**Background**

We make camera and training aircraft and sell them through specialist dealers to survey firms, film crews and flying schools. Customers want a 900 mm class electric hexacopter with a closed body. It must travel in a car, fly in unsettled weather and carry different cameras. We expect to build 300 a year. We have a machine shop, an assembly bench and a test field. Local suppliers offer casting, printing, composites, sheet work, moulding, electronics and coating.

**Goals**

- Carry a 1.2 kg payload on four M3 screws in a 45 mm square.
- Hover unladen for 17 minutes (0.29 h) at about 850 W from a 22.2 V supply, with a fifth of the charge left.
- Give full thrust of at least twice the take-off weight.
- In flight, let nothing but the payload's own mount hang below its mounting face. Any change of shape for this takes at most 6 s.
- Pack down and change batteries without tools, except for removing the propellers.
- Show the pilot which end is the nose by day, and show lights from below at dusk.

**Constraints**

- Mass ready to fly, without payload: at most 7.5 kg.
- Packed with propellers off: inside a case 650 x 650 x 500 mm.
- On the ground: at least 180 mm free under the payload's mounting face.
- Landing: 2.5 times the laden weight, taken at one end of the landing gear.
- Weather: showers, and years of sun.
- Motors bolt on with four M3 screws on a 25 mm circle.
- The compass stays at least 90 mm from leads that carry motor current.
- Motors stay dead after power-up until someone enables them at the aircraft. One pull cuts all power.
- Dealer price is near 2,900 euros without payload, so parts and labour must stay below 1,700 euros.

**Design reasoning**

**What the payload and the clock ask of six rotors**

At the mass limit the aircraft takes off at 7.5 + 1.2 = 8.7 kg, or 85 N. Twice that is 171 N, so each rotor must give 28.5 N. On a 900 mm circle neighbouring motors stand 450 mm apart. An 18 inch propeller (457 mm) would overlap its neighbour. A 17 inch one (432 mm) leaves about 17 mm between tips. With a thrust coefficient of 0.083 at 5,600 rpm it gives 0.083 x 1.225 x 93.3² x 0.432⁴ = 31 N.

That takes 0.67 N m, or 393 W at the shaft. A 500 W, 320 rpm/V outrunner turns the propeller directly. Unloaded it would reach 320 x 22.2 = 7,100 rpm, which leaves voltage in hand.

A 14 Ah pack holds 311 Wh. Four fifths of that at 850 W lasts 17.5 minutes.

**Getting 1.33 m into a 650 mm case**

The arms must shorten the aircraft. Arms that swing sideways fail: the next hinge is only 197 mm away, and an arm with its pod is 285 mm long. Arms that pull off would mean six power plugs to make at every site. So the arms fold down, with hinges 197 mm from the centre.

This also sets the leg length. The body seam stands 317 mm above the ground, and a folded pod hangs about 30 mm clear of it. The two side arms lie in the plane of the legs and stop at 84 degrees to miss them; the other four fold 90.

**A hinge that thrust closes**

Full thrust puts 31 N x 0.256 m = 7.9 N m on a hinge. I let it press the aluminium fork's roof against a step on the aluminium tongue, about 25.5 mm above the pin. The force is 310 N on 8 x 5 mm, or 8 MPa. The lock carries no lift.

The lock only stops the arm from dropping. A clamp lever would need resetting as the stops wear, so I use a thumb screw whose point enters a notch in the tongue. It jacks the arm up against its stop, and seven turns free it. A clip keeps it captive. Disc springs press the fork's ears on acetal bushes, and the drag slows a dropped arm.

**Loads inside, covers outside**

A moulded arm could carry itself, but it would need a thick section and would creep under its screws. I put an 18 x 16 mm carbon tube inside instead. At the fork's mouth it sees 31 x 202 / 215 mm³ = 29 MPa. It is bonded at both ends, with two screws at each as backup. The arm covers are then 1.5 mm glass-filled nylon.

In the body, six tongues stand between two plates 26 mm apart. Carbon laminate would weigh about 40% less at the same thickness. I choose 1.9 mm 6061-T6 for cost, since it is laser cut and anodised, and I pay for it in mass.

**Legs out of the view, yet fit to land on**

Fixed legs would stand in the picture. Each leg therefore swings 75 degrees, from 24 degrees of splay to 9 degrees above level.

A 2.5 g landing at 8.7 kg puts 107 N on each leg. With the skid 103 mm outboard of the pivot, that is 11 N m about the pin. A servo on the pin would have to hold this. An M4 lead screw with a slotted lever locks itself: the nut sees 437 N, of which 347 N runs along the screw. Collars on both sides of the post's web take that thrust past the gear motor.

Lifting needs about 0.15 kg x 9.81 x 0.254 m = 0.4 N m, against 1.1 N m rated. The nut travels 30.7 mm. At 530 rpm and 0.7 mm pitch that takes 5.0 s.

Load at a skid's end adds a fore-and-aft couple, 25 N m in all. A 3.42 mm doubler under the lower plate spreads it to three tongues.

**Changing the battery under a camera**

If the payload hung on the battery tray, every change would disturb the camera. The belly box stays screwed to the frame and carries the payload on four silicone dampers, with two safety cords. The 176 x 88 x 59 mm pack slides out through a door at the tail, held by a spring bolt.

**Current, compass and safety**

Six motors at 23 A draw about 140 A, so the battery plug is a 150 A anti-spark type. It sits outside at the tail, where one pull cuts everything. A central board fuses each arm. The arm leads cross above the hinge pin and run inside the tube, with a loop between the plates for the fold.

The compass shares a puck with the satellite receiver on a pedestal. It lies about 108 mm above the nearest arm lead. A lit button in the pedestal's back enables the throttle.

**Rain and sun**

The body shells are white ASA for its resistance to sunlight. The lid closes on a foam gasket, and foam seals cover the arm joints from above. The joint below stays open to drain. Motors are open, so the speed controllers under them are potted; the lamp boards still need a varnish. Lamps shine through the pod floors, and two red arms mark the nose.

**Making 300 sets a year**

The shells are injection moulded. Thermoformed ones would need their openings trimmed and their bosses glued in. Nearly all openings face the mould's pull; the few cross holes are drilled in jigs. One pair of arm tools makes 1,800 arms a year in two colours. Hinge tongues, forks and trunnions are milled, pins and knobs turned, and flat parts laser cut. Motors, tubes, propellers and controllers are bought.

**Building and servicing**

Tongues, doublers and posts go on the lower plate first, then the power board, lower shell, retracts and upper plate. Arms are built on the bench and come off with a pivot bolt, a pin and two plugs. Twelve screws from below clamp both shells to the plate. The lid snaps off for access to the flight controller.

**Check against the brief**

- Size class: met, about 898 mm between opposite rotor axes.
- Payload and mount: the 45 mm pattern is met; carrying 1.2 kg is to be flown.
- Mass: 5.8 kg is the budget. The aluminium parts and full covers may take it to 6.6 kg, still under 7.5. To be weighed.
- Hover: to be tested. At 6.6 kg the ideal power is 355 W, so 850 W needs 42% overall efficiency.
- Thrust: 186 N is 2.2 times the weight at the mass limit. To be tested.
- View: met on nominal sizes only. The safety cords loop about 6 mm below the mounting face, and the damper screws' heads stand 1.65 mm below it, but both belong to the payload's own mount, which the brief allows there. The longer antenna's tip ends only 0.9 mm above the face on nominal sizes. To be measured on the first aircraft, and the antenna shortened if it hangs lower.
- Retraction: 5.0 s at rated speed, to be timed.
- Case: met, 588 mm across and 450 mm high, against 650 and 500. With propellers left on it does not fit, and the blades must be turned 7 degrees off the tangent by hand before folding.
- Tool-free folding and battery change: met, since thumb screws, the door's bolt and the battery plug all work by hand.
- Ground clearance: met, 203 mm against 180.
- Landing: to be tested. I estimate 200 MPa in the doubler against a yield of 276. The screws at the leg pin are the other place to watch, and their shear must be worked out before release.
- Rain: to be tested. The retract gear motors are open, and this is the weakest point. They need sealed cases or a cover, which isn't in the model yet.
- Sun: to be tested by weathering. The arm covers' nylon still has to be specified in a UV-stabilised grade.
- Nose marking: met by the red arms. Visibility of the lamps is to be tested.
- Motor face: met, four M3 on 25 mm.
- Compass distance: met, 108 mm against 90.
- Enable button and single-pull cut-off: provided, to be proved on the bench.
- Cost: not costed. Parts and labour must be priced against the 1,700 euros before tools are ordered. Aluminium plates, shared arm tools and laser-cut flat parts serve it.

design.py (build123d, millimetres) builds the pieces and their assembly, and ends with product, the parts list, where each made piece names the folder of its shop programs. Its other words: bodies: what moves as one, the first standing still; joins: how the copies of a body hold; joints: a tree, each at 0 in the pose drawn; stops: copies that meet at the end of a range; loops: pins that close a linkage; couples: gears, screws, belts and cables; cables: drawn only; order: each copy with the way it comes from, and how far; show: about six seconds of the product at work; carries: the load of its use; yearly: how many are made in a year; spec: the ratings, loads, sizes and flows of such a product; drives: what moves each axis; tools: tool points with their payload; balances: it walks, flies, swims or balances. Part 1 of 3:

FILE: design.py
"""Shelled hexacopter: six folding arms, six direct-drive rotors and two retracting legs. The red arms are the nose."""

from functools import cache
from math import atan2, cos, degrees, hypot, radians, sin, tan

from build123d import *


# ---- Layout. Heights on the body count from its seam; on an arm, X runs out from the hinge and Z up from the arm's seam.
ARMS, WHITE_ARMS = 6, 4
HINGE_R, ARM_L, RISE = 197, 256, 4
PROP_TURNS, SHINGLE = (10, -3, 3, -3, -1, -3), 7
DRAFT, PIN_DRAFT, LEAD_IN = 1, 0.6, 0.3

# ---- Body shells
WALL, BODY_R, SEAT_Z, FLOOR_Z = 2, 148, 44.3, -30.4
DOME = [(0, 47), (40, 46.2), (66, 44), (90, 39.5), (112, 31.5), (131, 20), (143, 9), (BODY_R, 0), (148.6, -3)]
BOWL = [(106, FLOOR_Z), (120, -27), (132, -19.5), (143, -9), (BODY_R, 0), (148.8, 3)]  # underside
ARCH = [(1.005, -0.04), (0.945, 0.22), (0.78, 0.48), (0.46, 0.77), (0.15, 0.955)]  # shares of half width and height
BELLY = [(1.005, -0.1), (0.99, 0.55), (0.55, 1.33)]  # the same, of a Bezier curve's poles
STUB = [(134, 1, 43, 31, 17), (142, 1, 34, 31.3, 17.5), (152, 0.9, 27.8, 31.6, 17), (165, 0.65, 24.7, 31.9, 15),
        (182, 0.3, 23.5, 32.2, 13), (200, 0, 23, 32.5, 11.6)]  # radius, lean, half width, height, depth
SEAL_GAP, SEAL_T, SEAL_INSET, SEAL_BED, SPLIT_LEAN, MITRE_GAP, MITRE_PLAY = 4, 6, 0.3, 0.3, 0.6, 3.6, 0.8
BOSS_R, BOSS_TURN, BOSS_D, PILOT_D, SCREW_HOLE, WELL_D = 129, 18, 7, 2.8, 4, 7.8  # for 3.5 mm tapping screws
HATCH_R, COLLAR_Z, COLLAR_T = 58, 34, 1.5  # opening under the lid
GASKET_R, GASKET_W, GASKET_T, GASKET_PLAY, GASKET_DEEP = 63.6, 2, 2, 0.2, 1.35  # ring of soft closed-cell foam (ASTM D1056 2A0) in a groove of the lid's seat
BAY_W, BAY_L, BAY_CORNER = 70, 160, 14  # opening over the battery, whose edges keep the pack down
LEAD_SLOT = (32, 8)  # for the retract's leads
VENT_R, VENT_L, VENT_W, VENT_TURNS = 95, 22, 3, (26, 31, 36, 41)
LIP = [(143.6, -6), (146.7, -2), (146.7, 0), (145.6, 0), (145, 2.5), (143.9, 2.5)]  # locating lips
LIP_ARC = 14

# ---- Lid, pedestal and puck
LID_R, LID_BACK, LID_TAIL, LID_GAP = 66.5, 82, 90, 0.15
GROOVE_FROM, GROOVE_TO, GROOVE_W, GROOVE_DEEP = 18, 51, 2, 0.8
SPIGOT, SPIGOT_ARC = [(56.2, 45.8), (56.5, 41.5), (57.5, 41.5), (57.8, SEAT_Z), (57.8, 45.6)], 58
NAIL_W, NAIL_DEEP, NAIL_Z = 12, 1.4, 45.1  # recess under the brim, midway between two tabs
SNAPS, SNAP_W, BARB, BARB_SLOPE = 4, 20, 0.7, 30  # the tabs catch under the collar and hold the lid on its gasket; a nail under the brim frees the nearest two
BARB_R, BARB_Z = HATCH_R + BARB, COLLAR_Z - BARB * tan(radians(BARB_SLOPE))
SNAP = [(56.3, 45.8), (56.8, 30), (57.6, 30), (BARB_R, BARB_Z - 0.4), (BARB_R, BARB_Z), (57.8, COLLAR_Z + 0.2 * tan(radians(BARB_SLOPE))), (57.8, 45.6)]
FOOT_W, FOOT_Y, FOOT_L, FOOT_CORNER = 104, 115, 102, 26
SHOULDER_W, SHOULDER_Y, SHOULDER_L, SHOULDER_CORNER, SHOULDER_Z, SHOULDER_EDGE = 75, 121, 83, 18, 76, 5
PUCK_Y, PUCK_Z, PUCK_R, PUCK_WALL = 124, 120, 50, 1.6
NECK_R, NECK_Z = 19.6, PUCK_Z - 12
NECK = [(31, SHOULDER_Z - 1), (25, 81), (21.6, 89), (20.1, 98), (NECK_R, NECK_Z)]
PUCK = [(0, 13), (20, 12), (36, 9), (46, 4.6), (PUCK_R, 0)]
TOWERS, TOWER_D = [(-27, 104), (27, 104)], 11.6
DUCT_Y, DUCT_L, DUCT_W, LEAD_HOLE = 110, 26, 14, (20, 14)  # the satellite lead's plugs pass, and a fingertip reaches the module's socket
BUTTON_Z, BUTTON_D, BUTTON_L, BUTTON_NUT = 56, 12, 16, (14, 2.5)  # lit safety button in the pedestal's back
PUCK_SCREWS, PUCK_BOSS, GPS_SCREWS, GPS_Z = [(-11, 0), (11, 0)], 6.8, [(0, -21), (0, 21)], -2
SMALL_BOSS, SMALL_PILOT, SMALL_HOLE, SMALL_WELL = 4.6, 1.75, 2.6, 4.8  # for 2.2 mm tapping screws

# ---- Belly box, battery and payload mount
BOX_W, BOX_L, BOX_H, BOX_CORNER, BOX_EDGE, BOX_DRAFT = 106, 188, 65, 16, 8, 2.5
BOX_EARS, EAR_D, EAR_T = [(x, y) for x in (-61, 61) for y in (-42, 42)], 18, 3
BATTERY, BATTERY_Y, BATTERY_PLAY, BATTERY_PAD = (88, 176, 59), 1.5, 0.6, (36, 28, 6)  # it slides in from the tail, and the door's pad holds it on the front ribs
RUNNERS, RUNNER_H, RIB_T, RIB_H, SIDE_RIBS, FRONT_RIBS = (-38, -14, 14, 38), 2.2, 1, 24, (-60, 0, 60), (-26, 26)
DOOR_GAP, DOOR_OPEN, DOOR_PIN_D, DOOR_PIN_L, DOOR_PIN_HOLE, DOOR_GRIP, DOOR_PLAY = 0.6, 180, 2, 40, 2.2, 0.05, 0.3
DOOR_AXIS, DOOR_LUG_T, DOOR_LUG_R, DOOR_STOP, DOOR_RIB_T = (5, 1), 3.5, 3, 6, 2.4  # the axis lies behind and above the floor's rear edge
LEAD_NOTCH_X, LEAD_NOTCH_W, LEAD_NOTCH_Z, LEADS_Z, PAD_Z = 28, 9, 33, (46, 38), 30  # heights over the box's underside
LATCH, LATCH_Z, LATCH_HOLES, BOLT_D, BOLT_OUT, BOLT_TRAVEL = (20, 9, 27), 37, [(-6, 14), (6, 14)], 5, 5, 6  # spring bolt that enters the lower shell
SOCKET_Y, QS8, SOCKET_L, PLUG_L, QS8_NOSE, QS8_PITCH, SOCKET_FOOT = 100, (26, 13), 30, 28, 12, 13, 4  # QS8-S battery plug, outside at the tail
SOCKET_SCREWS, SOCKET_NOTCH = [(-8, 110), (8, 110)], (117, 142)
INLET_AT, INLET_PITCH, INLET_HOLE, INLET_WAY = (43, -25), 11, 4.6, (20, 30)  # the socket's 8 AWG leads end in the power board; it passes endwise through the plate
DAMPER_SQUARE, DAMPER_D, DAMPER_H = 64, 10, 15
DIMPLE_D, DIMPLE_DEEP = 7, 2  # the dampers' screw heads are sunk in the box's floor, away from the pack
PAYLOAD_W, PAYLOAD_SQUARE, CLINCH_HOLE = 80, 45, 4.2  # 4 x M3 on 45 mm, in clinch nuts that take screws from below
TETHER_Y, TETHER_HOLE = (27, 45), 2.5  # two safety cords catch the payload if a damper tears
OUTLET_AT, OUTLET_D, OUTLET_L, OUTLET_NUT = (-63, 74), 8, 7, (10, 2)  # the payload's M8 socket, beside the box
ANTENNA_R, ANTENNA_TURNS, ANTENNA_L, ANTENNA_D, STUD_D, STUD_L, STUD_NUT = 127, (30, 150), (105, 85), 9, 6, 7, (8, 2)  # telemetry and control, under the lower plate

PLATE_T, M3_HOLE, M3_CLOSE = 1.9, 3.4, 3.2
LOWER_Z, TONGUE_H = -8.4, 26
DECK_Z = LOWER_Z + PLATE_T
UPPER_Z = DECK_Z + TONGUE_H
TOP_Z = UPPER_Z + PLATE_T
LOWER_R, UPPER_R, LOBE_R, LOWER_LOBE, UPPER_LOBE = 135, 100, 152, 28, 13
TONGUE_BOLTS = (118, 146)
DOUBLER_T, DOUBLER_END, DOUBLER_X, DOUBLER_Y = 3.42, 7, (83, 112, 138), (14, 26, 15)  # it takes a leg's moment to the three nearest tongues
POST_L = LOWER_Z - FLOOR_Z - WALL
BOARD_R, BOARD_T, BOARD_SQUARE, SLEEVE_D, SLEEVE_L = 64, 1.6, 45, 6, 6
BOARD_Z = DECK_Z + SLEEVE_L
XT60_R, XT60, XT60_L, XT60_NOSE, XT60_PITCH, XT60_PIN = 53, (15.5, 8.2), 16.5, 7, 7.2, 2.7  # Amass XT60PW
SIGNAL_AT, LOOM_AT, GEAR_PORT_AT, PAYLOAD_PORT_AT = (57, 15), (9, -48), (44, 32), (-6, 56)  # JST-GH sockets on the power board
FC, FC_PAD, FC_PADS = (46, 70, 15), (12, 12, 3), (32, 56)
RADIO_X, RECEIVER, TELEMETRY = 62, (34, 22, 8), (40, 26, 8)
DRIVER_AT, DRIVER = (82, 48), (32, 20, 7)
GROMMET_AT, GROMMET_BORE, GROMMET_HOLE, GROMMET_D, GROMMET_GROOVE, GROMMET_LIP = (72, 24), 8, 11, 14, 2, 1.5

# ---- Arm hinge
PIVOT_Z, PIN_D, PIN_PLAY, PIN_L, FOLD, SIDE_FOLD = -2.5, 5, 0.04, 23.6, 90, 84
FOLDS = (SIDE_FOLD, FOLD, FOLD) * 2  # a side arm stops just short of its leg
DISC_D, DISC_T, DISC_H = 8, 0.5, 0.55  # disc springs, 0.7 high when free: their 400 N nip the ears on the bushes, and that drag of about 0.7 N m stops a dropped arm short of its stop
TONGUE_T, TONGUE_IN, QUADRANT_R, CHORD, TONGUE_CORNER = 8, 110, 18, 6, 5
TONGUE_WINDOWS = ((114, 134), (138, 160), (164, 187))
BUSH_D, BUSH_FLANGE, BUSH_PLAY, BUSH_END_PLAY = 7, 9, 0.06, 0.03
FORK_W, FORK_L, FORK_TOP, ROOF_L, ROOF_Z, FORK_CHAMFER, KNUCKLE_R = 24, 54, 25.5, 31, 20.5, 7.5, 4.5
FORK_GAP, GAP_Z, GAP_L, TONGUE_GAP, TONGUE_GAP_L, SOCKET_TOP, SLOT_CORNER = 18, 14, 32, 8.6, 28.5, 14.5, 4.2
LEDGE_Z, NOTCH_W, NOTCH_CORNER = 7.7, 4.4, 1.25  # the lock knob's point enters one notch with the arm open, and another with it folded
TOE_FROM, TOE_TO, TOE_SLOT = 14.4, 18, (30.5, 9.4)  # the fork's roof stops on the tongue's toe, which stands through a slot in the arm's belly
KNOBS_X, KNOB_Z, KNOB_D, KNOB_H, KNOB_CROWN = (10.5, 24.5), 31, 9.5, 8, 1.5
KNOB_THREAD, KNOB_PITCH, KNOB_NECK, NECK_D, COVER_KNOB_L = 5, 0.8, 2, 3.8, 11.5
LOCK_Z, LOCK_THREAD_Z, DOG_D, DOG_EDGE = 31.6, 15.8, 3.95, 0.9  # the flat point stands on the notch's floor and jacks the arm up against its stop
RING_BORE, RING_CORD, RING_Z, RING_SEAT = 3.5, 1.5, 26.6, 6.2  # squeezed by a sixth in the cover's bore, it seals the hole and drags on the knob for five turns
UNLOCK_TURNS, CLIP_BORE, CLIP_D, CLIP_T, CLIP_GROOVE = 7, 3.2, 7, 0.6, 0.7  # DIN 6799; the clip meets the roof, and the knob cannot come out
CLIP_Z = ROOF_Z - UNLOCK_TURNS * KNOB_PITCH - CLIP_T

# ---- Arm
ARM_WALL = 1.5
ARM_ROOT, ARM_TIP = (23, 32.5, 11.6), (14.6, 24.6, 7.3)  # half width, height, depth
ARM_STEP, ARM_STEPS = 12, 20
POD_BLEND = {18: (0.2, 0, 1.2), 19: (2, 0, 4.2), 20: (6, 0, 6.2)}  # how the last sections swell into the pod
POD_R, POD_TOP, POD_FLOOR, POD_EDGE, CUP_R, CUP_Z = 29, 28, -15, 4, 26.6, 14.5
SPAR_D, SPAR_BORE, SPAR_Z, SPAR_X, SPAR_L, GLUE_GAP, WAY_D, WAY_L = 18, 16, 4, 34, 198, 0.2, 15, 30
SPIGOT_L, SPIGOT_BORE, SPAR_SCREWS, DOWEL_HOLE = 24, 11, (44, 218), 3.05  # at each bonded end two screws in close holes clock the spar and hold it fast
SADDLES, SADDLE_T = (84, 145, 200), 0.9
ARM_SCREWS, ARM_SCREW_Z = [(66, -13.5), (66, 13.5), (ARM_L - 11, -19.5), (ARM_L - 11, 19.5)], -2
SEAT_FROM, SEAT_TO, SEAT_W, SEAT_CORNER, SEAT_T, LUG_TO, LUG_Z = -24, 14, 26, 5, 4, -18, -7
WAY_BUSH_BORE, WAY_BUSH_L, WAY_BUSH_FLANGE = 9.4, 5, 13  # it guards the leads where they leave the seat, and still lets their bullets pass
MOTOR_Z, MOTOR_PCD, MOTOR_RELIEF, HEAD_BORE, HEAD_DEEP = 15, 25, 10, 6, 1.8  # motor face 4 x M3 on 25 mm
PHASE_AT, PHASE_SLOT, PHASE_PITCH = (3, 18), (16, 5.4), 3
ESC, ESC_X, THERMAL_T, BULLET_D, BULLET_L = (26, 22, 6), 10, 1, 4.6, 8
LAMP, LAMP_CORNER, LAMP_X, LAMP_SCREW_Y, LAMP_HOLE, LAMP_Z = (18, 33), 3, 1, 12.5, 2.4, -7.5
LAMP_LOOP, LAMP_BEND = 16, 6  # the lamp's leads lie in a loop, so that they are plugged in with the cup held open
LENS_D, LENS_FLANGE, LENS_T = 14, 17, 1
CUP_VENTS, CUP_VENT = (-17, 14, 19), (16, 2.5)

# ---- Propeller and 4114 outer-rotor motor
BELL_D, BELL_TOP, BELL_T, BELL_SKIRT, MOTOR_H, BOSS_OD = 50, 26, 2.5, 5.5, 28, 20
BASE_D, BASE_T, TUBE_D, SHAFT_D = 46, 4, 14, 4
STATOR_D, STATOR_Z, STATOR_H, YOKE_D, TEETH, POLES, AIR_GAP, MAGNET_T = 41, 7, 14, 21, 12, 14, 0.3, 2.5
BEARING_D, BEARING_H, BEARINGS_Z = 11, 4, (2, 17)  # 694ZZ
HUB_D, HUB_H, HUB_BORE, PROP_BOLTS, CLAMP_D, CLAMP_T, CLAMP_EDGE = 25, 6, 4.1, 12, 19, 2.5, 0.5  # propeller face 4 mm bore, 2 x M3 at 12 mm
PROP_R, BLADE_ROOT, BLADE_STEP, TIP_W, TIP_CORNER = 216, 8, 17.4, 14, 5
BLADE = [(9, 9, 0, 2, 4.6), (11.2, 12.8, 10.5, 4.4, 4.5), (13.3, 18.3, 18, 7.4, 4.1), (14.8, 23.2, 19, 9, 3.6), (15.5, 25.8, 17, 9.3, 3.2), (15.7, 26.1, 15.2, 9, 2.9),
         (15.4, 24.8, 13.7, 8.4, 2.6), (14.8, 22.4, 12.4, 7.9, 2.4), (14, 19.5, 11.2, 7.5, 2.2), (13, 16.5, 10.2, 7.2, 2), (11.8, 13.5, 9.4, 7.1, 1.8),
         (10.3, 10.5, 8.6, 7.2, 1.5), (8.5, 7.5, 8, 7.5, 1.3)]  # lead, trail, twist, height and thickness at even steps
FOIL = [(0, 0.15), (0.25, 0.55), (0.55, 0.8), (0.8, 0.72), (0.96, 0.32), (1, 0), (0.95, -0.2), (0.75, -0.25), (0.5, -0.2), (0.25, -0.17), (0, -0.15)]

# ---- Landing gear. In a retract, X points outboard and Z up from the leg's pivot
PIVOT_X, PIVOT_DROP, SPLAY, RETRACT = 118, 62, 24, 75
RETRACT_TOP = PIVOT_DROP - DOUBLER_T
STRUT_D, STRUT_L, STRUT_TOP, SKID_D, SKID_L, TUBE_WALL = 20, 234, 12, 16, 430, 1
CAP_D, CAP_L, CAP_DEEP, CAP_EDGE, CAP_GRIP = 30, 34, 26, 9, 0.25
TEE_WALL, TEE_FLOOR, TEE_H, TEE_L, TEE_GAP, TEE_WEB, TEE_WING, TEE_BOSS, TEE_BOSS_D = 2.5, 4.5, 46, 62, 0.3, 3, 20.5, 12.75, 7.5
STRUT_BOLTS, SKID_BOLTS, TOP_BOLT = (18, 38), (-24, 24), 25  # M3 bolts through the tubes: two pairs in the tee, one in the trunnion
CHEEK_GAP, TRUNNION_W, EAR_GAP, LEG_PIN_D, LEG_PLAY = 25.4, 25, 14, 6, 0.06
SCREW_Z, LEAD_D, LEAD_PITCH, LEAD_L = 20, 4, 0.7, 55
NUT_D, NUT_PIN_D, GUIDE_W, LEVER_SLOT, OVERRUN = 8, 3.95, 4.2, 4.1, 2  # the nut can run this far past each end switch
THRUST_D, THRUST_L, THRUST_PLAY, THRUST_BORE, THRUST_DEEP = 5.6, 3, 0.05, 5.9, 3.8
LEVER_L, LEVER_W, CLAMP_L, LUG_X, PINCH_AT, SLIT_W, SLIT_AT, SAW_D = 29, 11, 40, -19, (-14.8, -34), 1.5, (-26, -27), 40
POST_T, POST_X, POST_FOOT, BLOCK_X, BLOCK_FOOT, POST_BOLT_Y, POST_SIDES, BLOCK_SIDES = 7.938, -29, 13, 15, 39, 8.5, (29, 44), (44,)
GEARMOTOR, GEARMOTOR_BOLTS, GEARMOTOR_HOLE, LEAD_WAY = (10, 12, 29), 9, 1.8, 4.2  # N30 face, 2 x M1.6 at 9 mm
SLOT_R, EAR_Z, ROUND_L, SOCKET_D = 19.5, -5, 31, STRUT_D + 0.1
MAGNET_R, MAGNET_D, MAGNET_L, HALL_D, HALL_L, HALL_FLANGE = 14, 3, 2, 4, 8, 7
HALL_LEAD, HALL_SLOT = 9, 2.4  # a sensor trips this many degrees before the magnet faces it; it is slid in its slot until it does, and bonded there
CHEEK = [(-34, RETRACT_TOP, 1), (-34, 14, 5), (-6, -8, 8), (7, -8, 8), (24, 13, 6), (24, 26, 6), (20, RETRACT_TOP, 1)]
LEG_L = STRUT_TOP + STRUT_L + SKID_D / 2
NUT_X = SCREW_Z * tan(radians(RETRACT / 2))
LEVER_TURN = 90 - SPLAY - RETRACT / 2
SEAM_Z = CAP_D / 2 + LEG_L * cos(radians(SPLAY)) + PIVOT_DROP - LOWER_Z

ON_FLOOR, HANGING = (Align.CENTER, Align.CENTER, Align.MIN), (Align.CENTER, Align.CENTER, Align.MAX)
FAR = 500


# ================================================================ sketches and tool bodies

def polar(r, angle):
    return r * cos(radians(angle)), r * sin(radians(angle))


def turn(point, angle):
    return polar(hypot(*point), degrees(atan2(point[1], point[0])) + angle)


def square(side, other=None):
    return [(x * side / 2, y * (other or side) / 2) for x in (-1, 1) for y in (-1, 1)]


def outline(corners, plane=Plane.XZ):
    """A polygon on the plane; a third number rounds that corner."""
    with BuildSketch(plane) as sketch:
        Polygon(*[c[:2] for c in corners], align=None)
        for x, y, radius in (c for c in corners if len(c) > 2):
            fillet(sketch.vertices().sort_by_distance((x, y, 0))[0], radius)
    return sketch.sketch


def peg(d, start, end, draft=PIN_DRAFT):
    """A moulded boss or core pin, d across at height start; a positive draft narrows it toward end."""
    with BuildPart() as part:
        revolve(outline([(0, start), (d / 2, start), (d / 2 - abs(end - start) * tan(radians(draft)), end), (0, end)]), Axis.Z)
    return part.part


def lead_in(d):
    """The chamfer at a bore's mouth, which opens toward +Z."""
    with BuildPart() as cone:
        Cone(d / 2 - LEAD_IN, d / 2 + LEAD_IN, 2 * LEAD_IN, align=HANGING)
    return cone.part


def both_sides(half, x=0, z=0):
    """The two mouths of a hole along Y."""
    return [Plane(origin=(x, s * half, z), z_dir=(0, s, 0)) for s in (-1, 1)]


def inset(points, wall):
    """The points of a curve, moved by wall to the right of its direction; the first keeps its distance from the axis."""
    moved = []
    for k, (x, y) in enumerate(points):
        a, b = Vector(points[max(k - 1, 0)]), Vector(points[min(k + 1, len(points) - 1)])
        way = (b - a).normalized() if k else Vector(1, 0)
        moved.append((x + wall * way.Y, y - wall * way.X))
    return moved


def arch(x, half, high, lean=0):
    """The section of an arm at x: a pointed arch above the seam or, with a negative height, the belly below it."""
    flank = [(x - lean * abs(high) * v, half * u, high * v) for u, v in (ARCH if high > 0 else BELLY)]
    other = [(px, -py, pz) for px, py, pz in flank[::-1]]
    with BuildLine() as line:
        if high > 0:
            Spline([*flank, (x - lean * high, 0, high), *other], tangents=[(-lean, -0.1, 1), (lean, -0.1, -1)])
        else:
            Bezier(*flank, *other)
        Line(other[-1], flank[0])
    return Face(line.wire())


def joint_gap(side, mitre=45):
    """What the hinge takes off the end of a stub: the seal's room above the seam, the folding mitre below it."""
    lean = tan(radians(SPLIT_LEAN))
    knee = PIVOT_Z - (MITRE_GAP - MITRE_PLAY) / tan(radians(mitre))
    edge = [(-SEAL_GAP / 2 + 10 * lean, -10), (-SEAL_GAP / 2 - 40 * lean, 40)] if side > 0 else \
        [(-MITRE_GAP + 0.3, 10), (-MITRE_GAP, knee), (-MITRE_GAP - 15 * tan(radians(mitre)), knee - 15)]
    with BuildPart() as gap:
        extrude(outline([*edge, (20, edge[-1][1]), (20, edge[0][1])]), amount=32, both=True)
    return gap.part


@cache
def lens(side, wall=0):
    """The round body above (1) or below (-1) the seam, less a wall."""
    curve = inset(DOME if side > 0 else BOWL, side * wall)
    with BuildPart() as part:
        with BuildSketch(Plane.XZ.rotated((0, 0, 180 / ARMS))):
            with BuildLine():
                Spline(curve, tangents=[(1, 0), (0.15, -side)])
                Polyline(curve[-1], (0, curve[-1][1]), *([] if side > 0 else [(0, curve[0][1])]), curve[0])
            make_face()
        revolve(axis=Axis.Z)
    return part.part


@cache
def star(side, wall=0):
    """The body with its six flared stubs, less a wall."""
    sections = []
    for k, (x, lean, half, high, low) in enumerate(STUB):
        a, b = STUB[max(k - 1, 0)], STUB[min(k + 1, len(STUB) - 1)]
        flare = hypot(1, (a[2] - b[2]) / (b[0] - a[0]))
        sections.append(arch(x + wall * (b[0] == x), half - wall * flare, high - 1.3 * wall if side > 0 else wall - low, lean))
    with BuildPart() as stub:
        loft(sections)
    with BuildPart() as part:
        add(lens(side, wall))
        with PolarLocations(0, ARMS):
            add(stub.part)
    return part.part


SHELL_SCREWS = [polar(BOSS_R, k * 360 / ARMS + s * BOSS_TURN) for k in range(ARMS) for s in (-1, 1)]
WELL_Z = LOWER_Z - WALL
STUB_MITRE = FOLD / 2 - RISE
ANTENNAS = [polar(ANTENNA_R, angle) for angle in ANTENNA_TURNS]
BOX_FLOOR, GASKET_Z = FLOOR_Z - BOX_H, SEAT_Z - GASKET_DEEP
DOOR_PLACE = Pos(0, BOX_L / 2, BOX_FLOOR) * Rot(DRAFT, 0, 0)  # on the rear edge of the box's underside, leaning with its open end
LATCH_PLACE = DOOR_PLACE * Pos(0, WALL + LATCH[1] / 2, LATCH_Z)
BOLT_Y = (LATCH_PLACE * Pos(0, 0, LATCH[2])).position.Y


# ================================================================ moulded body

def gasket_plan(play=0):
    with BuildSketch() as ring:
        Circle(GASKET_R + GASKET_W / 2 + play)
        Circle(GASKET_R - GASKET_W / 2 - play, mode=Mode.SUBTRACT)
    return ring.sketch


def make_gasket():
    with BuildPart() as gasket:
        extrude(gasket_plan(), amount=GASKET_T)
    return gasket.part


def make_upper_shell():
    with BuildPart() as bosses:
        with Locations(SHELL_SCREWS):
            add(peg(BOSS_D, DECK_Z, 30, -PIN_DRAFT))
        with BuildPart(mode=Mode.INTERSECT):
            add(lens(1, WALL / 2))
            Cylinder(BODY_R - 5, 10, align=HANGING)
        with Locations(SHELL_SCREWS):
            add(peg(PILOT_D, DECK_Z, 17), mode=Mode.SUBTRACT)
    with BuildPart() as shell:
        add(star(1))
        split(bisect_by=Plane.XY)
        with Locations(TOWERS):
            add(peg(TOWER_D, SEAT_Z, 26, -2))
        add(star(1, WALL), mode=Mode.SUBTRACT)
        with PolarLocations(HINGE_R, ARMS):
            add(joint_gap(1), mode=Mode.SUBTRACT)
        with Locations((0, 0, SEAT_Z)):  # the lid's seat
            Cylinder(LID_R, 10, align=ON_FLOOR, mode=Mode.SUBTRACT)
        add(peg(2 * (HATCH_R + COLLAR_T), COLLAR_Z, SEAT_Z - 0.5, -DRAFT))
        revolve(outline([(HATCH_R + 1, GASKET_Z - 1.4), (GASKET_R + 2, GASKET_Z - 1.4), (GASKET_R + 5, GASKET_Z - 0.4), (HATCH_R + 1, GASKET_Z + 0.4)], Plane.XZ.rotated((0, 0, 45))), Axis.Z)
        add(peg(2 * HATCH_R, COLLAR_Z, 2 * SEAT_Z, -DRAFT), mode=Mode.SUBTRACT)
        extrude(Pos(0, 0, GASKET_Z) * gasket_plan(GASKET_PLAY), amount=GASKET_T, mode=Mode.SUBTRACT)
        with BuildSketch():
            with Locations((0, DUCT_Y)):
                SlotOverall(DUCT_L, DUCT_W)
            with Locations(TOWERS):
                Circle(SCREW_HOLE / 2)
        extrude(amount=FAR, mode=Mode.SUBTRACT)
        with Locations(TOWERS):
            add(peg(WELL_D, SEAT_Z - WALL, 20, -DRAFT), mode=Mode.SUBTRACT)
        add(bosses.part)
    return shell.part


def make_lower_shell():
    with BuildPart() as lip:
        revolve(outline(LIP, Plane.XZ.rotated((0, 0, 180 / ARMS - LIP_ARC / 2))), Axis.Z, LIP_ARC)
    with BuildPart() as bosses:
        with Locations(SHELL_SCREWS):
            add(peg(WELL_D + 3.2, LOWER_Z, FLOOR_Z, -DRAFT))
        add(lens(-1, WALL / 2), mode=Mode.INTERSECT)
    with BuildPart() as shell:
        add(star(-1))
        split(bisect_by=Plane.XY, keep=Keep.BOTTOM)
        add(star(-1, WALL), mode=Mode.SUBTRACT)
        with PolarLocations(HINGE_R, ARMS):
            add(joint_gap(-1, STUB_MITRE), mode=Mode.SUBTRACT)
        with PolarLocations(0, ARMS):
            add(lip.part)
        add(bosses.part)
        with Locations(SHELL_SCREWS):
            add(peg(WELL_D, WELL_Z, FLOOR_Z, -DRAFT), mode=Mode.SUBTRACT)
        with BuildSketch():
            RectangleRounded(BAY_W, BAY_L, BAY_CORNER)
            with Locations(SHELL_SCREWS):
                Circle(SCREW_HOLE / 2)
            with Locations(BOX_EARS):
                Circle(M3_HOLE / 2)
            with Locations((0, sum(SOCKET_NOTCH) / 2)):
                RectangleRounded(QS8[0] + 3, SOCKET_NOTCH[1] - SOCKET_NOTCH[0], 3)
            with Locations((0, BOLT_Y)):
                Circle(BOLT_D / 2 + DOOR_PLAY)
            with Locations(ANTENNAS):
                Circle(ANTENNA_D / 2 + 0.75)
            with Locations(OUTLET_AT):
                Circle(OUTLET_D / 2 + 0.1)
            with PolarLocations(0, 2):
                with Locations((PIVOT_X + (CHEEK[0][0] + CHEEK[-2][0]) / 2, 0)):
                    RectangleRounded(CHEEK[-2][0] - CHEEK[0][0] + 2, CHEEK_GAP + 11, 2)
                with Locations(GROMMET_AT):
                    SlotOverall(*LEAD_SLOT)
                with Locations([Location(polar(VENT_R, s * a), s * a) for a in VENT_TURNS for s in (-1, 1)]):
                    SlotOverall(VENT_L, VENT_W)
        extrude(amount=-FAR, mode=Mode.SUBTRACT)
    return shell.part


def nail_recess():
    with BuildPart() as recess:
        with BuildSketch(Plane.XY.offset(NAIL_Z).rotated((0, 0, 180 / SNAPS))):
            with Locations((0, NAIL_DEEP - LID_R)):
                Rectangle(NAIL_W, NAIL_W, align=(Align.CENTER, Align.MAX))
            Circle(LID_R - NAIL_DEEP, mode=Mode.SUBTRACT)
        extrude(amount=-5)
    return recess.part


def make_lid():
    with BuildPart() as crown:
        add(lens(1, -WALL))
    with BuildPart() as grooves:
        with BuildSketch():
            with PolarLocations((GROOVE_FROM + GROOVE_TO) / 2, 4):
                SlotOverall(GROOVE_TO - GROOVE_FROM, GROOVE_W)
        extrude(amount=FAR)
        add(lens(1, GROOVE_DEEP - WALL), mode=Mode.SUBTRACT)
    with BuildPart() as snap:
        revolve(outline(SNAP), Axis.Z)
        extrude(outline([(1 - SNAP_W / 2, 25), (SNAP_W / 2 - 1, 25), (SNAP_W / 2, 50), (-SNAP_W / 2, 50)], Plane.YZ), amount=LID_R, mode=Mode.INTERSECT)
    with BuildPart() as spigot:
        revolve(outline(SPIGOT, Plane.XZ.rotated((0, 0, 180 / SNAPS - SPIGOT_ARC / 2))), Axis.Z, SPIGOT_ARC)
    with BuildPart() as lid:
        with BuildSketch(Plane.XY.offset(30)):
            Circle(LID_R)
            add(outline([polar(LID_R, 20), (LID_TAIL / 2, LID_BACK), (-LID_TAIL / 2, LID_BACK), polar(LID_R, 160)], Plane.XY))
            add(pedestal_plan(37, -0.4), mode=Mode.SUBTRACT)
        extrude(amount=30)
        add(crown.part, mode=Mode.INTERSECT)
        add(lens(1, -LID_GAP), mode=Mode.SUBTRACT)
        add(grooves.part, mode=Mode.SUBTRACT)
        revolve(outline([(57, SEAT_Z), (LID_R - 1.5, SEAT_Z), (LID_R - 1.5, 45.2), (56.9, 45.8)]), Axis.Z)  # the flat that lies on the seat
        with Locations((0, 0, SEAT_Z)), PolarLocations(LID_R, SNAPS):
            Box(LID_R, SNAP_W + 4, 5, align=HANGING, mode=Mode.SUBTRACT)
        add(nail_recess(), mode=Mode.SUBTRACT)
        with PolarLocations(0, SNAPS):
            add(spigot.part)
            add(snap.part)
    return lid.part


def pedestal_plan(z, wall=0):
    """The pedestal's outline at height z, less a wall."""
    foot, shoulder = (FOOT_W, FOOT_L, FOOT_CORNER, FOOT_Y), (SHOULDER_W, SHOULDER_L, SHOULDER_CORNER, SHOULDER_Y)
    width, length, corner, y = (a + (b - a) * z / SHOULDER_Z for a, b in zip(foot, shoulder))
    with BuildSketch() as plan:
        with Locations((0, y)):
            RectangleRounded(width - 2 * wall, length - 2 * wall, corner - wall)
    return plan.sketch


@cache
def pedestal_body(wall=0):
    top, deck = SHOULDER_Z - wall, NECK_Z - wall
    flare = [(r - wall * (1.3 if k < 2 else 1), z - wall * (k in (0, len(NECK) - 1))) for k, (r, z) in enumerate(NECK)]
    with BuildPart() as body:
        loft([Pos(0, 0, z) * pedestal_plan(z, wall) for z in (-wall, top)], ruled=True)
        fillet(body.edges().group_by(Axis.Z)[-1], SHOULDER_EDGE - wall)
        with BuildSketch(Plane.XZ.offset(-PUCK_Y)):
            with BuildLine():
                Spline(flare)
                Polyline(flare[-1], (0, deck), (0, flare[0][1]), flare[0])
            make_face()
        revolve(axis=Axis((0, PUCK_Y, 0), (0, 0, 1)))
    return body.part


BACK_LEAN = degrees(atan2(FOOT_Y + FOOT_L / 2 - SHOULDER_Y - SHOULDER_L / 2, SHOULDER_Z))
BUTTON_PLACE = Pos(0, FOOT_Y + FOOT_L / 2 - BUTTON_Z * tan(radians(BACK_LEAN)), BUTTON_Z) * Rot(BACK_LEAN - 90, 0, 0)
BUTTON_HOLE = BUTTON_D + 0.2


def make_pedestal(drilled=True):
    """Its rear skirt stands past the rim and lets the cooling air out."""
    with BuildPart() as pedestal:
        add(pedestal_body())
        add(pedestal_body(WALL), mode=Mode.SUBTRACT)
        add(star(1, -LID_GAP), mode=Mode.SUBTRACT)
        with Locations(TOWERS):
            add(peg(BOSS_D, SEAT_Z, SHOULDER_Z - WALL / 2, -PIN_DRAFT))
            add(peg(PILOT_D, SEAT_Z, SHOULDER_Z - 5), mode=Mode.SUBTRACT)
        with Locations((0, PUCK_Y)):
            with Locations([(x, y, NECK_Z) for x, y in PUCK_SCREWS]):
                Cylinder(SMALL_HOLE / 2, 10, mode=Mode.SUBTRACT)
        with BuildSketch(Plane.XY.offset(NECK_Z)):
            with Locations((0, PUCK_Y)):
                SlotOverall(*LEAD_HOLE, rotation=90)
        extrude(amount=-2 * WALL, mode=Mode.SUBTRACT)
        if drilled:
            with Locations(BUTTON_PLACE):
                Hole(BUTTON_HOLE / 2, depth=2 * WALL)
    return pedestal.part


def puck_body(side, wall=0):
    """The puck above (1) or below (-1) its seam, less a wall. The lower half is flat where it sits on the neck."""
    curve = PUCK if side > 0 else [(NECK_R, PUCK_Z - NECK_Z), *PUCK[2:]]
    curve = [(r, side * z) for r, z in [*inset(curve, wall)[:-1], (PUCK_R - wall, 0)]]
    with BuildPart() as body:
        with BuildSketch(Plane.XZ):
            with BuildLine():
                Spline(curve, tangents=[(1, 0), (0.2, -side)])
                Polyline(curve[-1], (0, 0), *([] if side > 0 else [(0, curve[0][1])]), curve[0])
            make_face()
        revolve(axis=Axis.Z)
    return body.part


def make_puck_base():
    floor, rim = NECK_Z - PUCK_Z, PUCK_R - PUCK_WALL
    with BuildPart() as base:
        add(puck_body(-1))
        add(puck_body(-1, PUCK_WALL), mode=Mode.SUBTRACT)
        revolve(outline([(rim - 2, -3.4), (rim + 0.4, -1), (rim + 0.4, 0), (rim - GLUE_GAP, 0), (rim - 1, 1.4), (rim - 1.9, 1.4)]), Axis.Z)  # spigot for the cap
        with Locations(GPS_SCREWS):
            add(peg(SMALL_BOSS, GPS_Z, floor + 0.8, -DRAFT))
            add(peg(SMALL_PILOT, GPS_Z, floor + 2), mode=Mode.SUBTRACT)
        with Locations(PUCK_SCREWS):  # screwed on from inside the neck, so that the sealed puck comes off whole
            add(peg(SMALL_BOSS, floor + PUCK_BOSS, floor + 0.8, -DRAFT))
            add(peg(SMALL_PILOT, floor, floor + PUCK_BOSS - 1.2), mode=Mode.SUBTRACT)
        with BuildSketch():
            SlotOverall(*LEAD_HOLE, rotation=90)
        extrude(amount=floor, mode=Mode.SUBTRACT)
    return base.part


def make_puck_cap():
    with BuildPart() as cap:
        add(puck_body(1))
        add(puck_body(1, PUCK_WALL), mode=Mode.SUBTRACT)
    return cap.part


def box_body(wall=0):
    """The belly box as a closed tub, before its tail is cut open."""
    with BuildPart() as body:
        with BuildSketch():
            with Locations((0, BOX_CORNER)):
                RectangleRounded(BOX_W - 2 * wall, BOX_L + 2 * BOX_CORNER - 2 * wall, BOX_CORNER - wall)
        extrude(amount=wall - BOX_H, taper=BOX_DRAFT)
        fillet(body.edges().group_by(Axis.Z)[0], BOX_EDGE - wall)
    return body.part


BOX_END = Pos(0, 0, -FLOOR_Z) * DOOR_PLACE
DOOR_LUG_X = (DOOR_PIN_L - DOOR_LUG_T) / 2
DOOR_RIB_X = DOOR_LUG_X - DOOR_LUG_T / 2 - DOOR_PLAY - DOOR_RIB_T / 2


def rib(length, high, at):
    """A drafted rib that stands on the box's floor, along X of its place."""
    grow = high * tan(radians(PIN_DRAFT))
    with BuildPart() as wall:
        with BuildSketch(Plane.XY.offset(WALL - BOX_H + high)):
            with Locations(at):
                Rectangle(length, RIB_T, align=(Align.MIN, Align.CENTER))
        extrude(amount=-high - 0.5, taper=-degrees(atan2(grow, high)))
    return wall.part


def make_belly_box(drilled=True):
    """The battery's bay. It stays screwed to the frame, carries the payload mount, and has a door at its tail."""
    side, front = BATTERY[0] / 2 + BATTERY_PLAY, BATTERY_Y - BATTERY[1] / 2 - RIB_H * tan(radians(PIN_DRAFT))
    with BuildPart() as ribs:
        for x in RUNNERS:
            add(rib(BOX_L, RUNNER_H, Location((x, -BOX_L / 2), 90)))
        for place in (*[Location((s * side, y), 90 - s * 90) for s in (-1, 1) for y in SIDE_RIBS], *[Location((x, front + 0.1), -90) for x in FRONT_RIBS]):
            add(rib(BOX_CORNER, RIB_H, place))
        add(box_body(WALL / 2), mode=Mode.INTERSECT)
    with BuildPart() as lugs:  # they carry the door's pin, and their backs stop the open door
        with BuildSketch(Plane(BOX_END.position)) as plan:
            with GridLocations(2 * DOOR_LUG_X, 0, 2, 1):
                Rectangle(DOOR_LUG_T, 2 * (DOOR_AXIS[0] + DOOR_LUG_R))
        extrude(plan.sketch, amount=DOOR_AXIS[1] + DOOR_LUG_R, taper=PIN_DRAFT)
        extrude(plan.sketch, amount=DOOR_AXIS[1] - DOOR_STOP, taper=PIN_DRAFT)
    with BuildPart() as box:
        add(box_body())
        with BuildSketch():
            with Locations([(0, y) for y in sorted({y for _, y in BOX_EARS})]):
                SlotCenterToCenter(2 * BOX_EARS[-1][0], EAR_D)
        extrude(amount=-EAR_T, taper=DRAFT)
        with Locations(square(DAMPER_SQUARE)):
            add(peg(DIMPLE_D + 2 * WALL, -BOX_H - DIMPLE_DEEP, WALL / 2 - BOX_H, -DRAFT))
            add(peg(DIMPLE_D, WALL - BOX_H - DIMPLE_DEEP, 0, -DRAFT), mode=Mode.SUBTRACT)
        add(box_body(WALL), mode=Mode.SUBTRACT)
        add(ribs.part)
        split(bisect_by=Plane(BOX_END * Rot(90, 0, 0)))
        add(lugs.part)
        with BuildSketch():
            with Locations(BOX_EARS + square(DAMPER_SQUARE)):
                Circle(M3_HOLE / 2)
            with Locations([(0, s * y) for s in (-1, 1) for y in TETHER_Y]):
                Circle(TETHER_HOLE / 2)
        extrude(amount=-BOX_H - DIMPLE_DEEP, mode=Mode.SUBTRACT)
        if drilled:
            with Locations(BOX_END * Pos(0, *DOOR_AXIS) * Rot(0, 90, 0)):
                Cylinder((DOOR_PIN_D - DOOR_GRIP) / 2, BOX_W, mode=Mode.SUBTRACT)
    return box.part


def make_door(drilled=True):
    """Origin on the rear edge of the box's underside, its inner face on XZ. It drops open on two knuckles; the battery's leads leave by the notch."""
    top, half, foot = BOX_H - DOOR_GAP, BOX_W / 2, BOX_W / 2 - BOX_H * tan(radians(BOX_DRAFT))
    y, z = DOOR_AXIS
    with BuildPart() as ribs:  # they end in the knuckles
        with BuildSketch(Plane.XZ):
            with GridLocations(2 * DOOR_RIB_X, 0, 2, 1):
                Rectangle(DOOR_RIB_T, 2 * BOX_H)
        extrude(amount=-2 * y, taper=PIN_DRAFT)
        extrude(outline([(WALL, z - DOOR_LUG_R), (y + DOOR_LUG_R, z - DOOR_LUG_R + 0.1, 2), (y + DOOR_LUG_R, z + 2 * DOOR_LUG_R, 4), (WALL + 1, top - 4), (WALL / 2, top - 2), (WALL / 2, z)], Plane.YZ),
                amount=half, both=True, mode=Mode.INTERSECT)
    with BuildPart() as door:
        with BuildSketch(Plane.XZ):
            add(outline([(-foot, 0.3, BOX_EDGE), (foot, 0.3, BOX_EDGE), (half, top, 1), (-half, top, 1)], Plane.XY))
            with Locations((LEAD_NOTCH_X, LEAD_NOTCH_Z + BOX_H / 2)):
                SlotOverall(BOX_H, LEAD_NOTCH_W, rotation=90, mode=Mode.SUBTRACT)
            with GridLocations(2 * DOOR_LUG_X, 0, 2, 1):
                Rectangle(DOOR_LUG_T + 2 * DOOR_PLAY, 2 * (z + DOOR_LUG_R + DOOR_PLAY), mode=Mode.SUBTRACT)
            with Locations([(x, LATCH_Z + height) for x, height in LATCH_HOLES]):
                Circle(M3_HOLE / 2, mode=Mode.SUBTRACT)
        extrude(amount=-WALL)
        add(ribs.part)
        if drilled:
            with Locations(Plane.YZ * Pos(DOOR_AXIS)):
                Cylinder(DOOR_PIN_HOLE / 2, BOX_W, mode=Mode.SUBTRACT)
    return door.part


# ================================================================ centre frame

RETRACT_BOLTS = [(PIVOT_X + x, s * POST_BOLT_Y) for x in (POST_X, BLOCK_X) for s in (-1, 1)]
DOUBLER_BOLTS = [polar(TONGUE_BOLTS[0], k * 360 / ARMS) for k in (-1, 0, 1)]


def spider(radius, lobe):
    """A centre plate's outline: a disc with a lobe and two bolt holes for each hinge tongue."""
    with BuildSketch() as plate:
        Circle(radius)
        with PolarLocations(LOBE_R / 2, ARMS):
            RectangleRounded(LOBE_R, lobe, 5)
        fillet([v for v in plate.vertices() if abs(hypot(v.X, v.Y) - radius) < 0.01], 6)
        for r in TONGUE_BOLTS:
            with PolarLocations(r, ARMS):
                Circle(M3_HOLE / 2, mode=Mode.SUBTRACT)
    return plate.sketch


def make_lower_plate():
    with BuildPart() as plate:
        extrude(spider(LOWER_R, LOWER_LOBE), amount=PLATE_T)
        with BuildSketch():
            Circle(22)
            with Locations(SHELL_SCREWS):
                Circle(SCREW_HOLE / 2)
            with Locations(BOX_EARS + square(BOARD_SQUARE) + SOCKET_SCREWS):
                Circle(M3_HOLE / 2)
            with Locations(INLET_AT):
                RectangleRounded(*INLET_WAY, 3)
            with Locations(ANTENNAS):
                Circle(STUD_D / 2 + 0.2)
            with PolarLocations(0, 2):
                with Locations(RETRACT_BOLTS):
                    Circle(M3_HOLE / 2)
                with Locations(GROMMET_AT):
                    Circle(GROMMET_HOLE / 2)
                with Locations(Location(polar(101, -30), -30)):  # lightening
                    RectangleRounded(36, 56, 8)
                with Locations([polar(96, a) for a in (60, 120)]):
                    Circle(12)
                with Locations((0, 56)):
                    RectangleRounded(40, 36, 8)
            with Locations((0, -101)):
                RectangleRounded(56, 36, 8)
        extrude(amount=PLATE_T, mode=Mode.SUBTRACT)
    return plate.part


def make_doubler():
    """It lies between the lower plate and a retract, and is held by the inner screws of three tongues."""
    (inner, waist, outer), (inner_y, waist_y, outer_y), (x, y) = DOUBLER_X, DOUBLER_Y, DOUBLER_BOLTS[-1]
    tip = [(x + dx, y + dy, DOUBLER_END - 1) for dx, dy in (turn((DOUBLER_END, s * DOUBLER_END), 90 + 180 / ARMS) for s in (-1, 1))]
    half = [(outer, outer_y, 2), (waist, waist_y, 10), *tip, (inner, inner_y, 30)]
    with BuildPart() as doubler:
        with BuildSketch():
            add(outline([*half, *[(px, -py, r) for px, py, r in half[::-1]]], Plane.XY))
            with Locations(DOUBLER_BOLTS + RETRACT_BOLTS):
                Circle(M3_HOLE / 2, mode=Mode.SUBTRACT)
        extrude(amount=DOUBLER_T)
    return doubler.part


def make_upper_plate():
    window = outline([(43, -11, 4), (89, -32, 6), (89, 32, 6), (43, 11, 4)], Plane.XY)
    with BuildPart() as plate:
        extrude(spider(UPPER_R, UPPER_LOBE), amount=PLATE_T)
        with BuildSketch():
            Circle(18)
            with PolarLocations(0, ARMS, start_angle=180 / ARMS):
                add(window)
            with Locations(square(2 * RETRACT_BOLTS[0][0], 2 * POST_BOLT_Y)):  # the retracts' inner screws come out through these
                Circle(3.25)
        extrude(amount=PLATE_T, mode=Mode.SUBTRACT)
    return plate.part


def make_payload_plate():
    with BuildPart() as plate:
        with BuildSketch():
            RectangleRounded(PAYLOAD_W, PAYLOAD_W, (PAYLOAD_W - DAMPER_SQUARE) / 2)
            Circle(10, mode=Mode.SUBTRACT)
            with Locations(square(DAMPER_SQUARE)):
                Circle(M3_HOLE / 2, mode=Mode.SUBTRACT)
            with Locations(square(PAYLOAD_SQUARE)):
                Circle(CLINCH_HOLE / 2, mode=Mode.SUBTRACT)
            with PolarLocations(25, 4):
                RectangleRounded(16, 24, 4, mode=Mode.SUBTRACT)
        extrude(amount=PLATE_T)
    return plate.part


def make_power_board():
    with BuildPart() as board:
        Cylinder(BOARD_R, BOARD_T, align=ON_FLOOR)
        with Locations(square(BOARD_SQUARE)):
            Hole(M3_CLOSE / 2)
        with Locations([(INLET_AT[0], INLET_AT[1] + s * INLET_PITCH / 2) for s in (-1, 1)]):
            Hole(INLET_HOLE / 2)
        with PolarLocations(XT60_R, ARMS), GridLocations(0, XT60_PITCH, 1, 2):
            Hole(XT60_PIN / 2)
    return board.part


def make_sleeve():
    with BuildPart() as sleeve:
        Cylinder(SLEEVE_D / 2, SLEEVE_L, align=ON_FLOOR)
        Hole(M3_CLOSE / 2)
    return sleeve.part


def make_pad(length, width, thickness):
    with BuildPart() as pad:
        with BuildSketch():
            RectangleRounded(length, width, 2)
        extrude(amount=thickness)
    return pad.part


# ================================================================ arm hinge

TONGUE_PIVOT, NOTCH_X = turn((0, PIVOT_Z), RISE), KNOBS_X[0] - NOTCH_W / 2


def on_head(fold, x, z):
    """Where a point of the arm lies on the tongue when the arm is folded so far."""
    dx, dz = turn((x, z - PIVOT_Z), RISE - fold)
    return TONGUE_PIVOT[0] + dx, TONGUE_PIVOT[1] + dz


def lock_notch(fold):
    """The notch that the lock knob enters; the folded one reaches to the toe, so that the knob's clip has room."""
    end = TOE_FROM if fold else NOTCH_X + NOTCH_W
    return outline([(*on_head(fold, x, z), NOTCH_CORNER) for x, z in ((NOTCH_X, LEDGE_Z), (end, LEDGE_Z), (end, FORK_TOP), (NOTCH_X, FORK_TOP))])


def tongue_profile(fold, notched=True):
    """Origin at the hinge, level with the body. Its head leans with the arm: the step that takes the thrust, a quadrant with the lock's notches, and the toe that stops the fold."""
    inner, rim = TONGUE_IN - HINGE_R, PIVOT_Z + (QUADRANT_R ** 2 - NOTCH_X ** 2) ** 0.5
    root, heel, back = on_head(0, 0, PIVOT_Z + QUADRANT_R), (-4, DECK_Z), on_head(fold, TOE_TO, PIVOT_Z + 6)
    with BuildSketch(Plane.XZ) as profile:
        with BuildLine():
            Polyline(on_head(fold, NOTCH_X, rim), on_head(fold, TOE_FROM, ROOF_Z), on_head(fold, TOE_TO, ROOF_Z), back, heel, (inner, DECK_Z), (inner, UPPER_Z), (-26, UPPER_Z),
                     on_head(0, -8, FORK_TOP), on_head(0, 0, FORK_TOP), root)
            RadiusArc(root, on_head(fold, NOTCH_X, rim), QUADRANT_R)
        make_face()
        for corner, radius in ((root, TONGUE_CORNER), (heel, 8), (back, 4), ((inner, DECK_Z), 2), ((inner, UPPER_Z), 2), ((-26, UPPER_Z), 8), (on_head(0, -8, FORK_TOP), 4)):
            fillet(profile.vertices().sort_by_distance(corner)[0], radius)
        for start, end in TONGUE_WINDOWS:
            with Locations(((start + end) / 2 - HINGE_R, DECK_Z + TONGUE_H / 2)):
                RectangleRounded(end - start, TONGUE_H - 2 * CHORD, 3.5, mode=Mode.SUBTRACT)
        if notched:
            add([Plane.XZ.to_local_coords(lock_notch(angle).face()) for angle in (0, fold)], mode=Mode.SUBTRACT)
    return profile.sketch


def make_tongue(fold):
    with BuildPart() as tongue:
        extrude(tongue_profile(fold), amount=TONGUE_T / 2, both=True)
        with Locations(Plane.XZ * Pos(TONGUE_PIVOT)):
            Hole(BUSH_D / 2)
        with Locations(*both_sides(TONGUE_T / 2, *TONGUE_PIVOT)):
            add(lead_in(BUSH_D), mode=Mode.SUBTRACT)
        with Locations([(r - HINGE_R, 0, UPPER_Z) for r in TONGUE_BOLTS]):
            Hole(1.5)  # M3
    return tongue.part


def fork_profile():
    foot, nose = PIVOT_Z - KNUCKLE_R, polar(KNUCKLE_R, 165)
    with BuildSketch(Plane.XZ) as profile:
        with BuildLine():
            Polyline((nose[0], nose[1] + PIVOT_Z), (0, 15), (0, FORK_TOP), (ROOF_L, FORK_TOP), (ROOF_L + 11, SOCKET_TOP), (FORK_L, SOCKET_TOP), (FORK_L, foot), (0, foot))
            CenterArc((0, PIVOT_Z), KNUCKLE_R, 165, 105)
        make_face()
        for corner in ((0, 15), (ROOF_L + 11, SOCKET_TOP)):
            fillet(profile.vertices().sort_by_distance(corner)[0], 7)
    return profile.sketch


def fork_slot(width, length):
    with BuildSketch() as slot:
        with Locations((length - 25, 0)):
            RectangleRounded(50, width, SLOT_CORNER)
    return slot.sketch

def make_fork():
    half, foot = FORK_W / 2, PIVOT_Z - KNUCKLE_R
    gable = [(half, FORK_TOP - FORK_CHAMFER), (half - FORK_CHAMFER, FORK_TOP)]
    with BuildPart() as fork:
        extrude(fork_profile(), amount=half, both=True)
        extrude(outline([(half, foot), *gable, *[(-y, z) for y, z in gable[::-1]], (-half, foot)], Plane.YZ), amount=FAR, both=True, mode=Mode.INTERSECT)
        extrude(Pos(0, 0, GAP_Z) * fork_slot(FORK_GAP, GAP_L), amount=-30, mode=Mode.SUBTRACT)
        extrude(Pos(0, 0, ROOF_Z) * fork_slot(TONGUE_GAP, TONGUE_GAP_L), amount=-30, mode=Mode.SUBTRACT)
        with Locations(Plane.YZ.offset(FORK_L) * Pos(0, SPAR_Z)):
            CounterBoreHole(WAY_D / 2, (SPAR_D + GLUE_GAP) / 2, FORK_L - SPAR_X, depth=WAY_L)
            add(lead_in(SPAR_D + GLUE_GAP), mode=Mode.SUBTRACT)
        with Locations(Plane.XZ * Pos(0, PIVOT_Z)):
            Hole(PIN_D / 2)
        with Locations(Plane.XZ * Pos(SPAR_SCREWS[0], SPAR_Z)):
            Hole(1.5)  # M3
        with Locations(*both_sides(half, 0, PIVOT_Z)):
            add(lead_in(PIN_D), mode=Mode.SUBTRACT)
        with Locations([(x, 0, FORK_TOP) for x in KNOBS_X]):
            Hole(KNOB_THREAD / 2, depth=8)
    return fork.part


BUSH_BORE, BUSH_SEAT, BUSH_L, BUSH_COLLAR = PIN_D + BUSH_PLAY, BUSH_D / 2 + 0.03, TONGUE_T / 2 - 0.1, (FORK_GAP - TONGUE_T) / 2 - BUSH_END_PLAY
BUSH = [(BUSH_SEAT - LEAD_IN, BUSH_L), (BUSH_SEAT, BUSH_L - LEAD_IN), (BUSH_SEAT, 0), (BUSH_FLANGE / 2, 0), (BUSH_FLANGE / 2, -BUSH_COLLAR)]


def make_bush():
    with BuildPart() as bush:
        revolve(outline([(BUSH_BORE / 2, BUSH_L), *BUSH, (BUSH_BORE / 2, -BUSH_COLLAR)]), Axis.Z)
    return bush.part


def make_hinge_pin():
    """A sleeve that slides into the ears; the pivot bolt runs through it."""
    with BuildPart() as pin:
        Cylinder((PIN_D - PIN_PLAY) / 2, PIN_L)
        chamfer(pin.edges().filter_by(GeomType.CIRCLE), LEAD_IN)
        Hole(M3_CLOSE / 2)
    return pin.part


KNOB_HEAD = [(0, KNOB_H), (KNOB_D / 2 - KNOB_CROWN, KNOB_H), (KNOB_D / 2, KNOB_H - KNOB_CROWN), (KNOB_D / 2, 0)]
LOCK_L, LOCK_THREAD_L, LOCK_NECK, LOCK_GROOVE = LOCK_Z - LEDGE_Z, LOCK_Z - LOCK_THREAD_Z, LOCK_Z - RING_Z - KNOB_NECK / 2, LOCK_Z - CLIP_Z - CLIP_T
LOCK_SHANK = [(KNOB_THREAD / 2, 0.5 - LOCK_THREAD_L), (DOG_D / 2, -LOCK_THREAD_L), (DOG_D / 2, DOG_EDGE - LOCK_L), (DOG_D / 2 - DOG_EDGE, -LOCK_L)]
COVER_SHANK = [(KNOB_THREAD / 2, 0.5 - COVER_KNOB_L), (KNOB_THREAD / 2 - 0.5, -COVER_KNOB_L)]


def make_knob(shank, grooves):
    """A knurled M5 thumb screw. Each groove is its distance under the head, its width and its diameter."""
    with BuildPart() as knob:
        revolve(outline([*KNOB_HEAD, (KNOB_THREAD / 2, 0), *shank, (0, shank[-1][1])]), Axis.Z)
        for below, width, d in grooves:
            revolve(outline([(d / 2, -below), (KNOB_D, -below), (KNOB_D, -below - width), (d / 2, -below - width)]), Axis.Z, mode=Mode.SUBTRACT)
    return knob.part


def make_lock_knob():
    return make_knob(LOCK_SHANK, [(LOCK_NECK, KNOB_NECK, NECK_D), (LOCK_GROOVE, CLIP_GROOVE, CLIP_BORE)])


def make_cover_knob():
    return make_knob(COVER_SHANK, [(0, KNOB_NECK, NECK_D)])


def make_seal():
    """Closed-cell foam at its free thickness; stub and arm squeeze it by a third. It sheds rain from above, and the mitre below stays open and drains."""
    half, high = ARM_ROOT[0] - SEAL_INSET, ARM_ROOT[1] - SEAL_INSET
    flank, foot, side = [(half * u, high * v) for u, v in ARCH[1:]], 2, FORK_W / 2 + 0.4
    with BuildPart() as seal:
        with BuildSketch():
            with BuildLine():
                ThreePointArc((half, foot), flank[0], flank[1])
                ThreePointArc(*flank[1:])
                Polyline((half, foot), (side, foot), (side, FORK_TOP - FORK_CHAMFER + 0.4), (side - FORK_CHAMFER, FORK_TOP + 0.6))
                mirror(about=Plane.YZ)
                ThreePointArc(flank[-1], (0, high), (-flank[-1][0], flank[-1][1]))
                Line((side - FORK_CHAMFER, FORK_TOP + 0.6), (FORK_CHAMFER - side, FORK_TOP + 0.6))
            make_face()
        extrude(amount=SEAL_T)
    return seal.part


# ================================================================ arm

def arm_end(side):
    """What the hinge takes off the root of an arm half."""
    return Rot(0, (RISE - 2 * SPLIT_LEAN) * (side > 0), 0) * Rot(0, 0, 180) * joint_gap(side)


@cache
def arm_body(side, wall=0):
    """The arm with its pod above (1) or below (-1) the seam, less a wall."""
    radius, slope = POD_R - wall, tan(radians(DRAFT))
    sections = []
    for k in range(ARM_STEPS + 1):
        half, high, low = (a + (b - a) * k / ARM_STEPS + more for a, b, more in zip(ARM_ROOT, ARM_TIP, POD_BLEND.get(k, (0, 0, 0))))
        sections.append(arch(k * ARM_STEP - wall, half - wall, high - 1.3 * wall if side > 0 else wall - low))
    with BuildPart() as body:
        loft(sections)
        if side > 0:
            with Locations((ARM_L, 0)):
                add(peg(2 * radius + 6 * slope, -3, CUP_Z - wall if wall else POD_TOP, DRAFT))
                add(peg(2 * (CUP_R + wall), CUP_Z - wall, POD_TOP + 1, -DRAFT), mode=Mode.SUBTRACT)
        else:
            floor = POD_FLOOR + wall
            cup = [(0, 3), (radius + 9 * slope, 3), (radius + 3 * floor * slope, floor, POD_EDGE - wall), (0, floor)]
            revolve(Pos(ARM_L, 0) * outline(cup), Axis((ARM_L, 0, 0), (0, 0, 1)))
    return body.part


def saddles(start, end):
    """Ribs across an arm half that sit on the spar, thinnest at start."""
    root = SADDLE_T / 2 + abs(end - start) * tan(radians(PIN_DRAFT))
    with BuildPart() as ribs:
        for x in SADDLES:
            extrude(outline([(x - SADDLE_T / 2, start), (x + SADDLE_T / 2, start), (x + root, end), (x - root, end)]), amount=POD_R, both=True)
        with Locations(Plane.YZ * Pos(0, SPAR_Z)):
            Cylinder(SPAR_D / 2, FAR, mode=Mode.SUBTRACT)
    return ribs.part


def seat_plan(play=0):
    with BuildSketch() as plan:
        with Locations(((SEAT_FROM + SEAT_TO) / 2, 0)):
            RectangleRounded(SEAT_TO - SEAT_FROM + 2 * play, SEAT_W + 2 * play, SEAT_CORNER + play)
    return plan.sketch


def make_arm_top():
    with BuildPart() as inside:
        add(saddles(SPAR_Z, 35))
        with Locations(ARM_SCREWS):
            add(peg(SMALL_BOSS, 0, 25, -PIN_DRAFT))
        with Locations([(x, 0) for x in KNOBS_X]):
            add(peg(KNOB_D + 0.9, FORK_TOP, 35, -DRAFT))
        add(arm_body(1, ARM_WALL / 2), mode=Mode.INTERSECT)
    with BuildPart() as top:
        add(arm_body(1))
        split(bisect_by=Plane.XY)
        add(arm_body(1, ARM_WALL), mode=Mode.SUBTRACT)
        add(inside.part)
        add(arm_end(1), mode=Mode.SUBTRACT)
        with Locations(ARM_SCREWS):
            add(peg(SMALL_PILOT, 0, 11.5), mode=Mode.SUBTRACT)
        with Locations([(x, 0, KNOB_Z) for x in KNOBS_X]):
            Cylinder(KNOB_D / 2 + 0.2, 5, align=ON_FLOOR, mode=Mode.SUBTRACT)
        with Locations((KNOBS_X[0], 0, KNOB_Z)):
            add(peg(RING_SEAT, 0, -7, -PIN_DRAFT), mode=Mode.SUBTRACT)
            add(lead_in(RING_SEAT), mode=Mode.SUBTRACT)
        with Locations((KNOBS_X[1], 0, KNOB_Z)):
            add(peg(KNOB_THREAD + 0.4, 0, -7, -DRAFT), mode=Mode.SUBTRACT)
        with BuildSketch(Plane.XY.offset(CUP_Z)):
            with Locations((ARM_L, 0)):
                add(seat_plan(0.5))
                with Locations(PHASE_AT):
                    SlotOverall(*PHASE_SLOT)
        extrude(amount=-ARM_WALL, mode=Mode.SUBTRACT)
    return top.part


LAMP_SCREWS = [(ARM_L + LAMP_X, s * LAMP_SCREW_Y) for s in (-1, 1)]
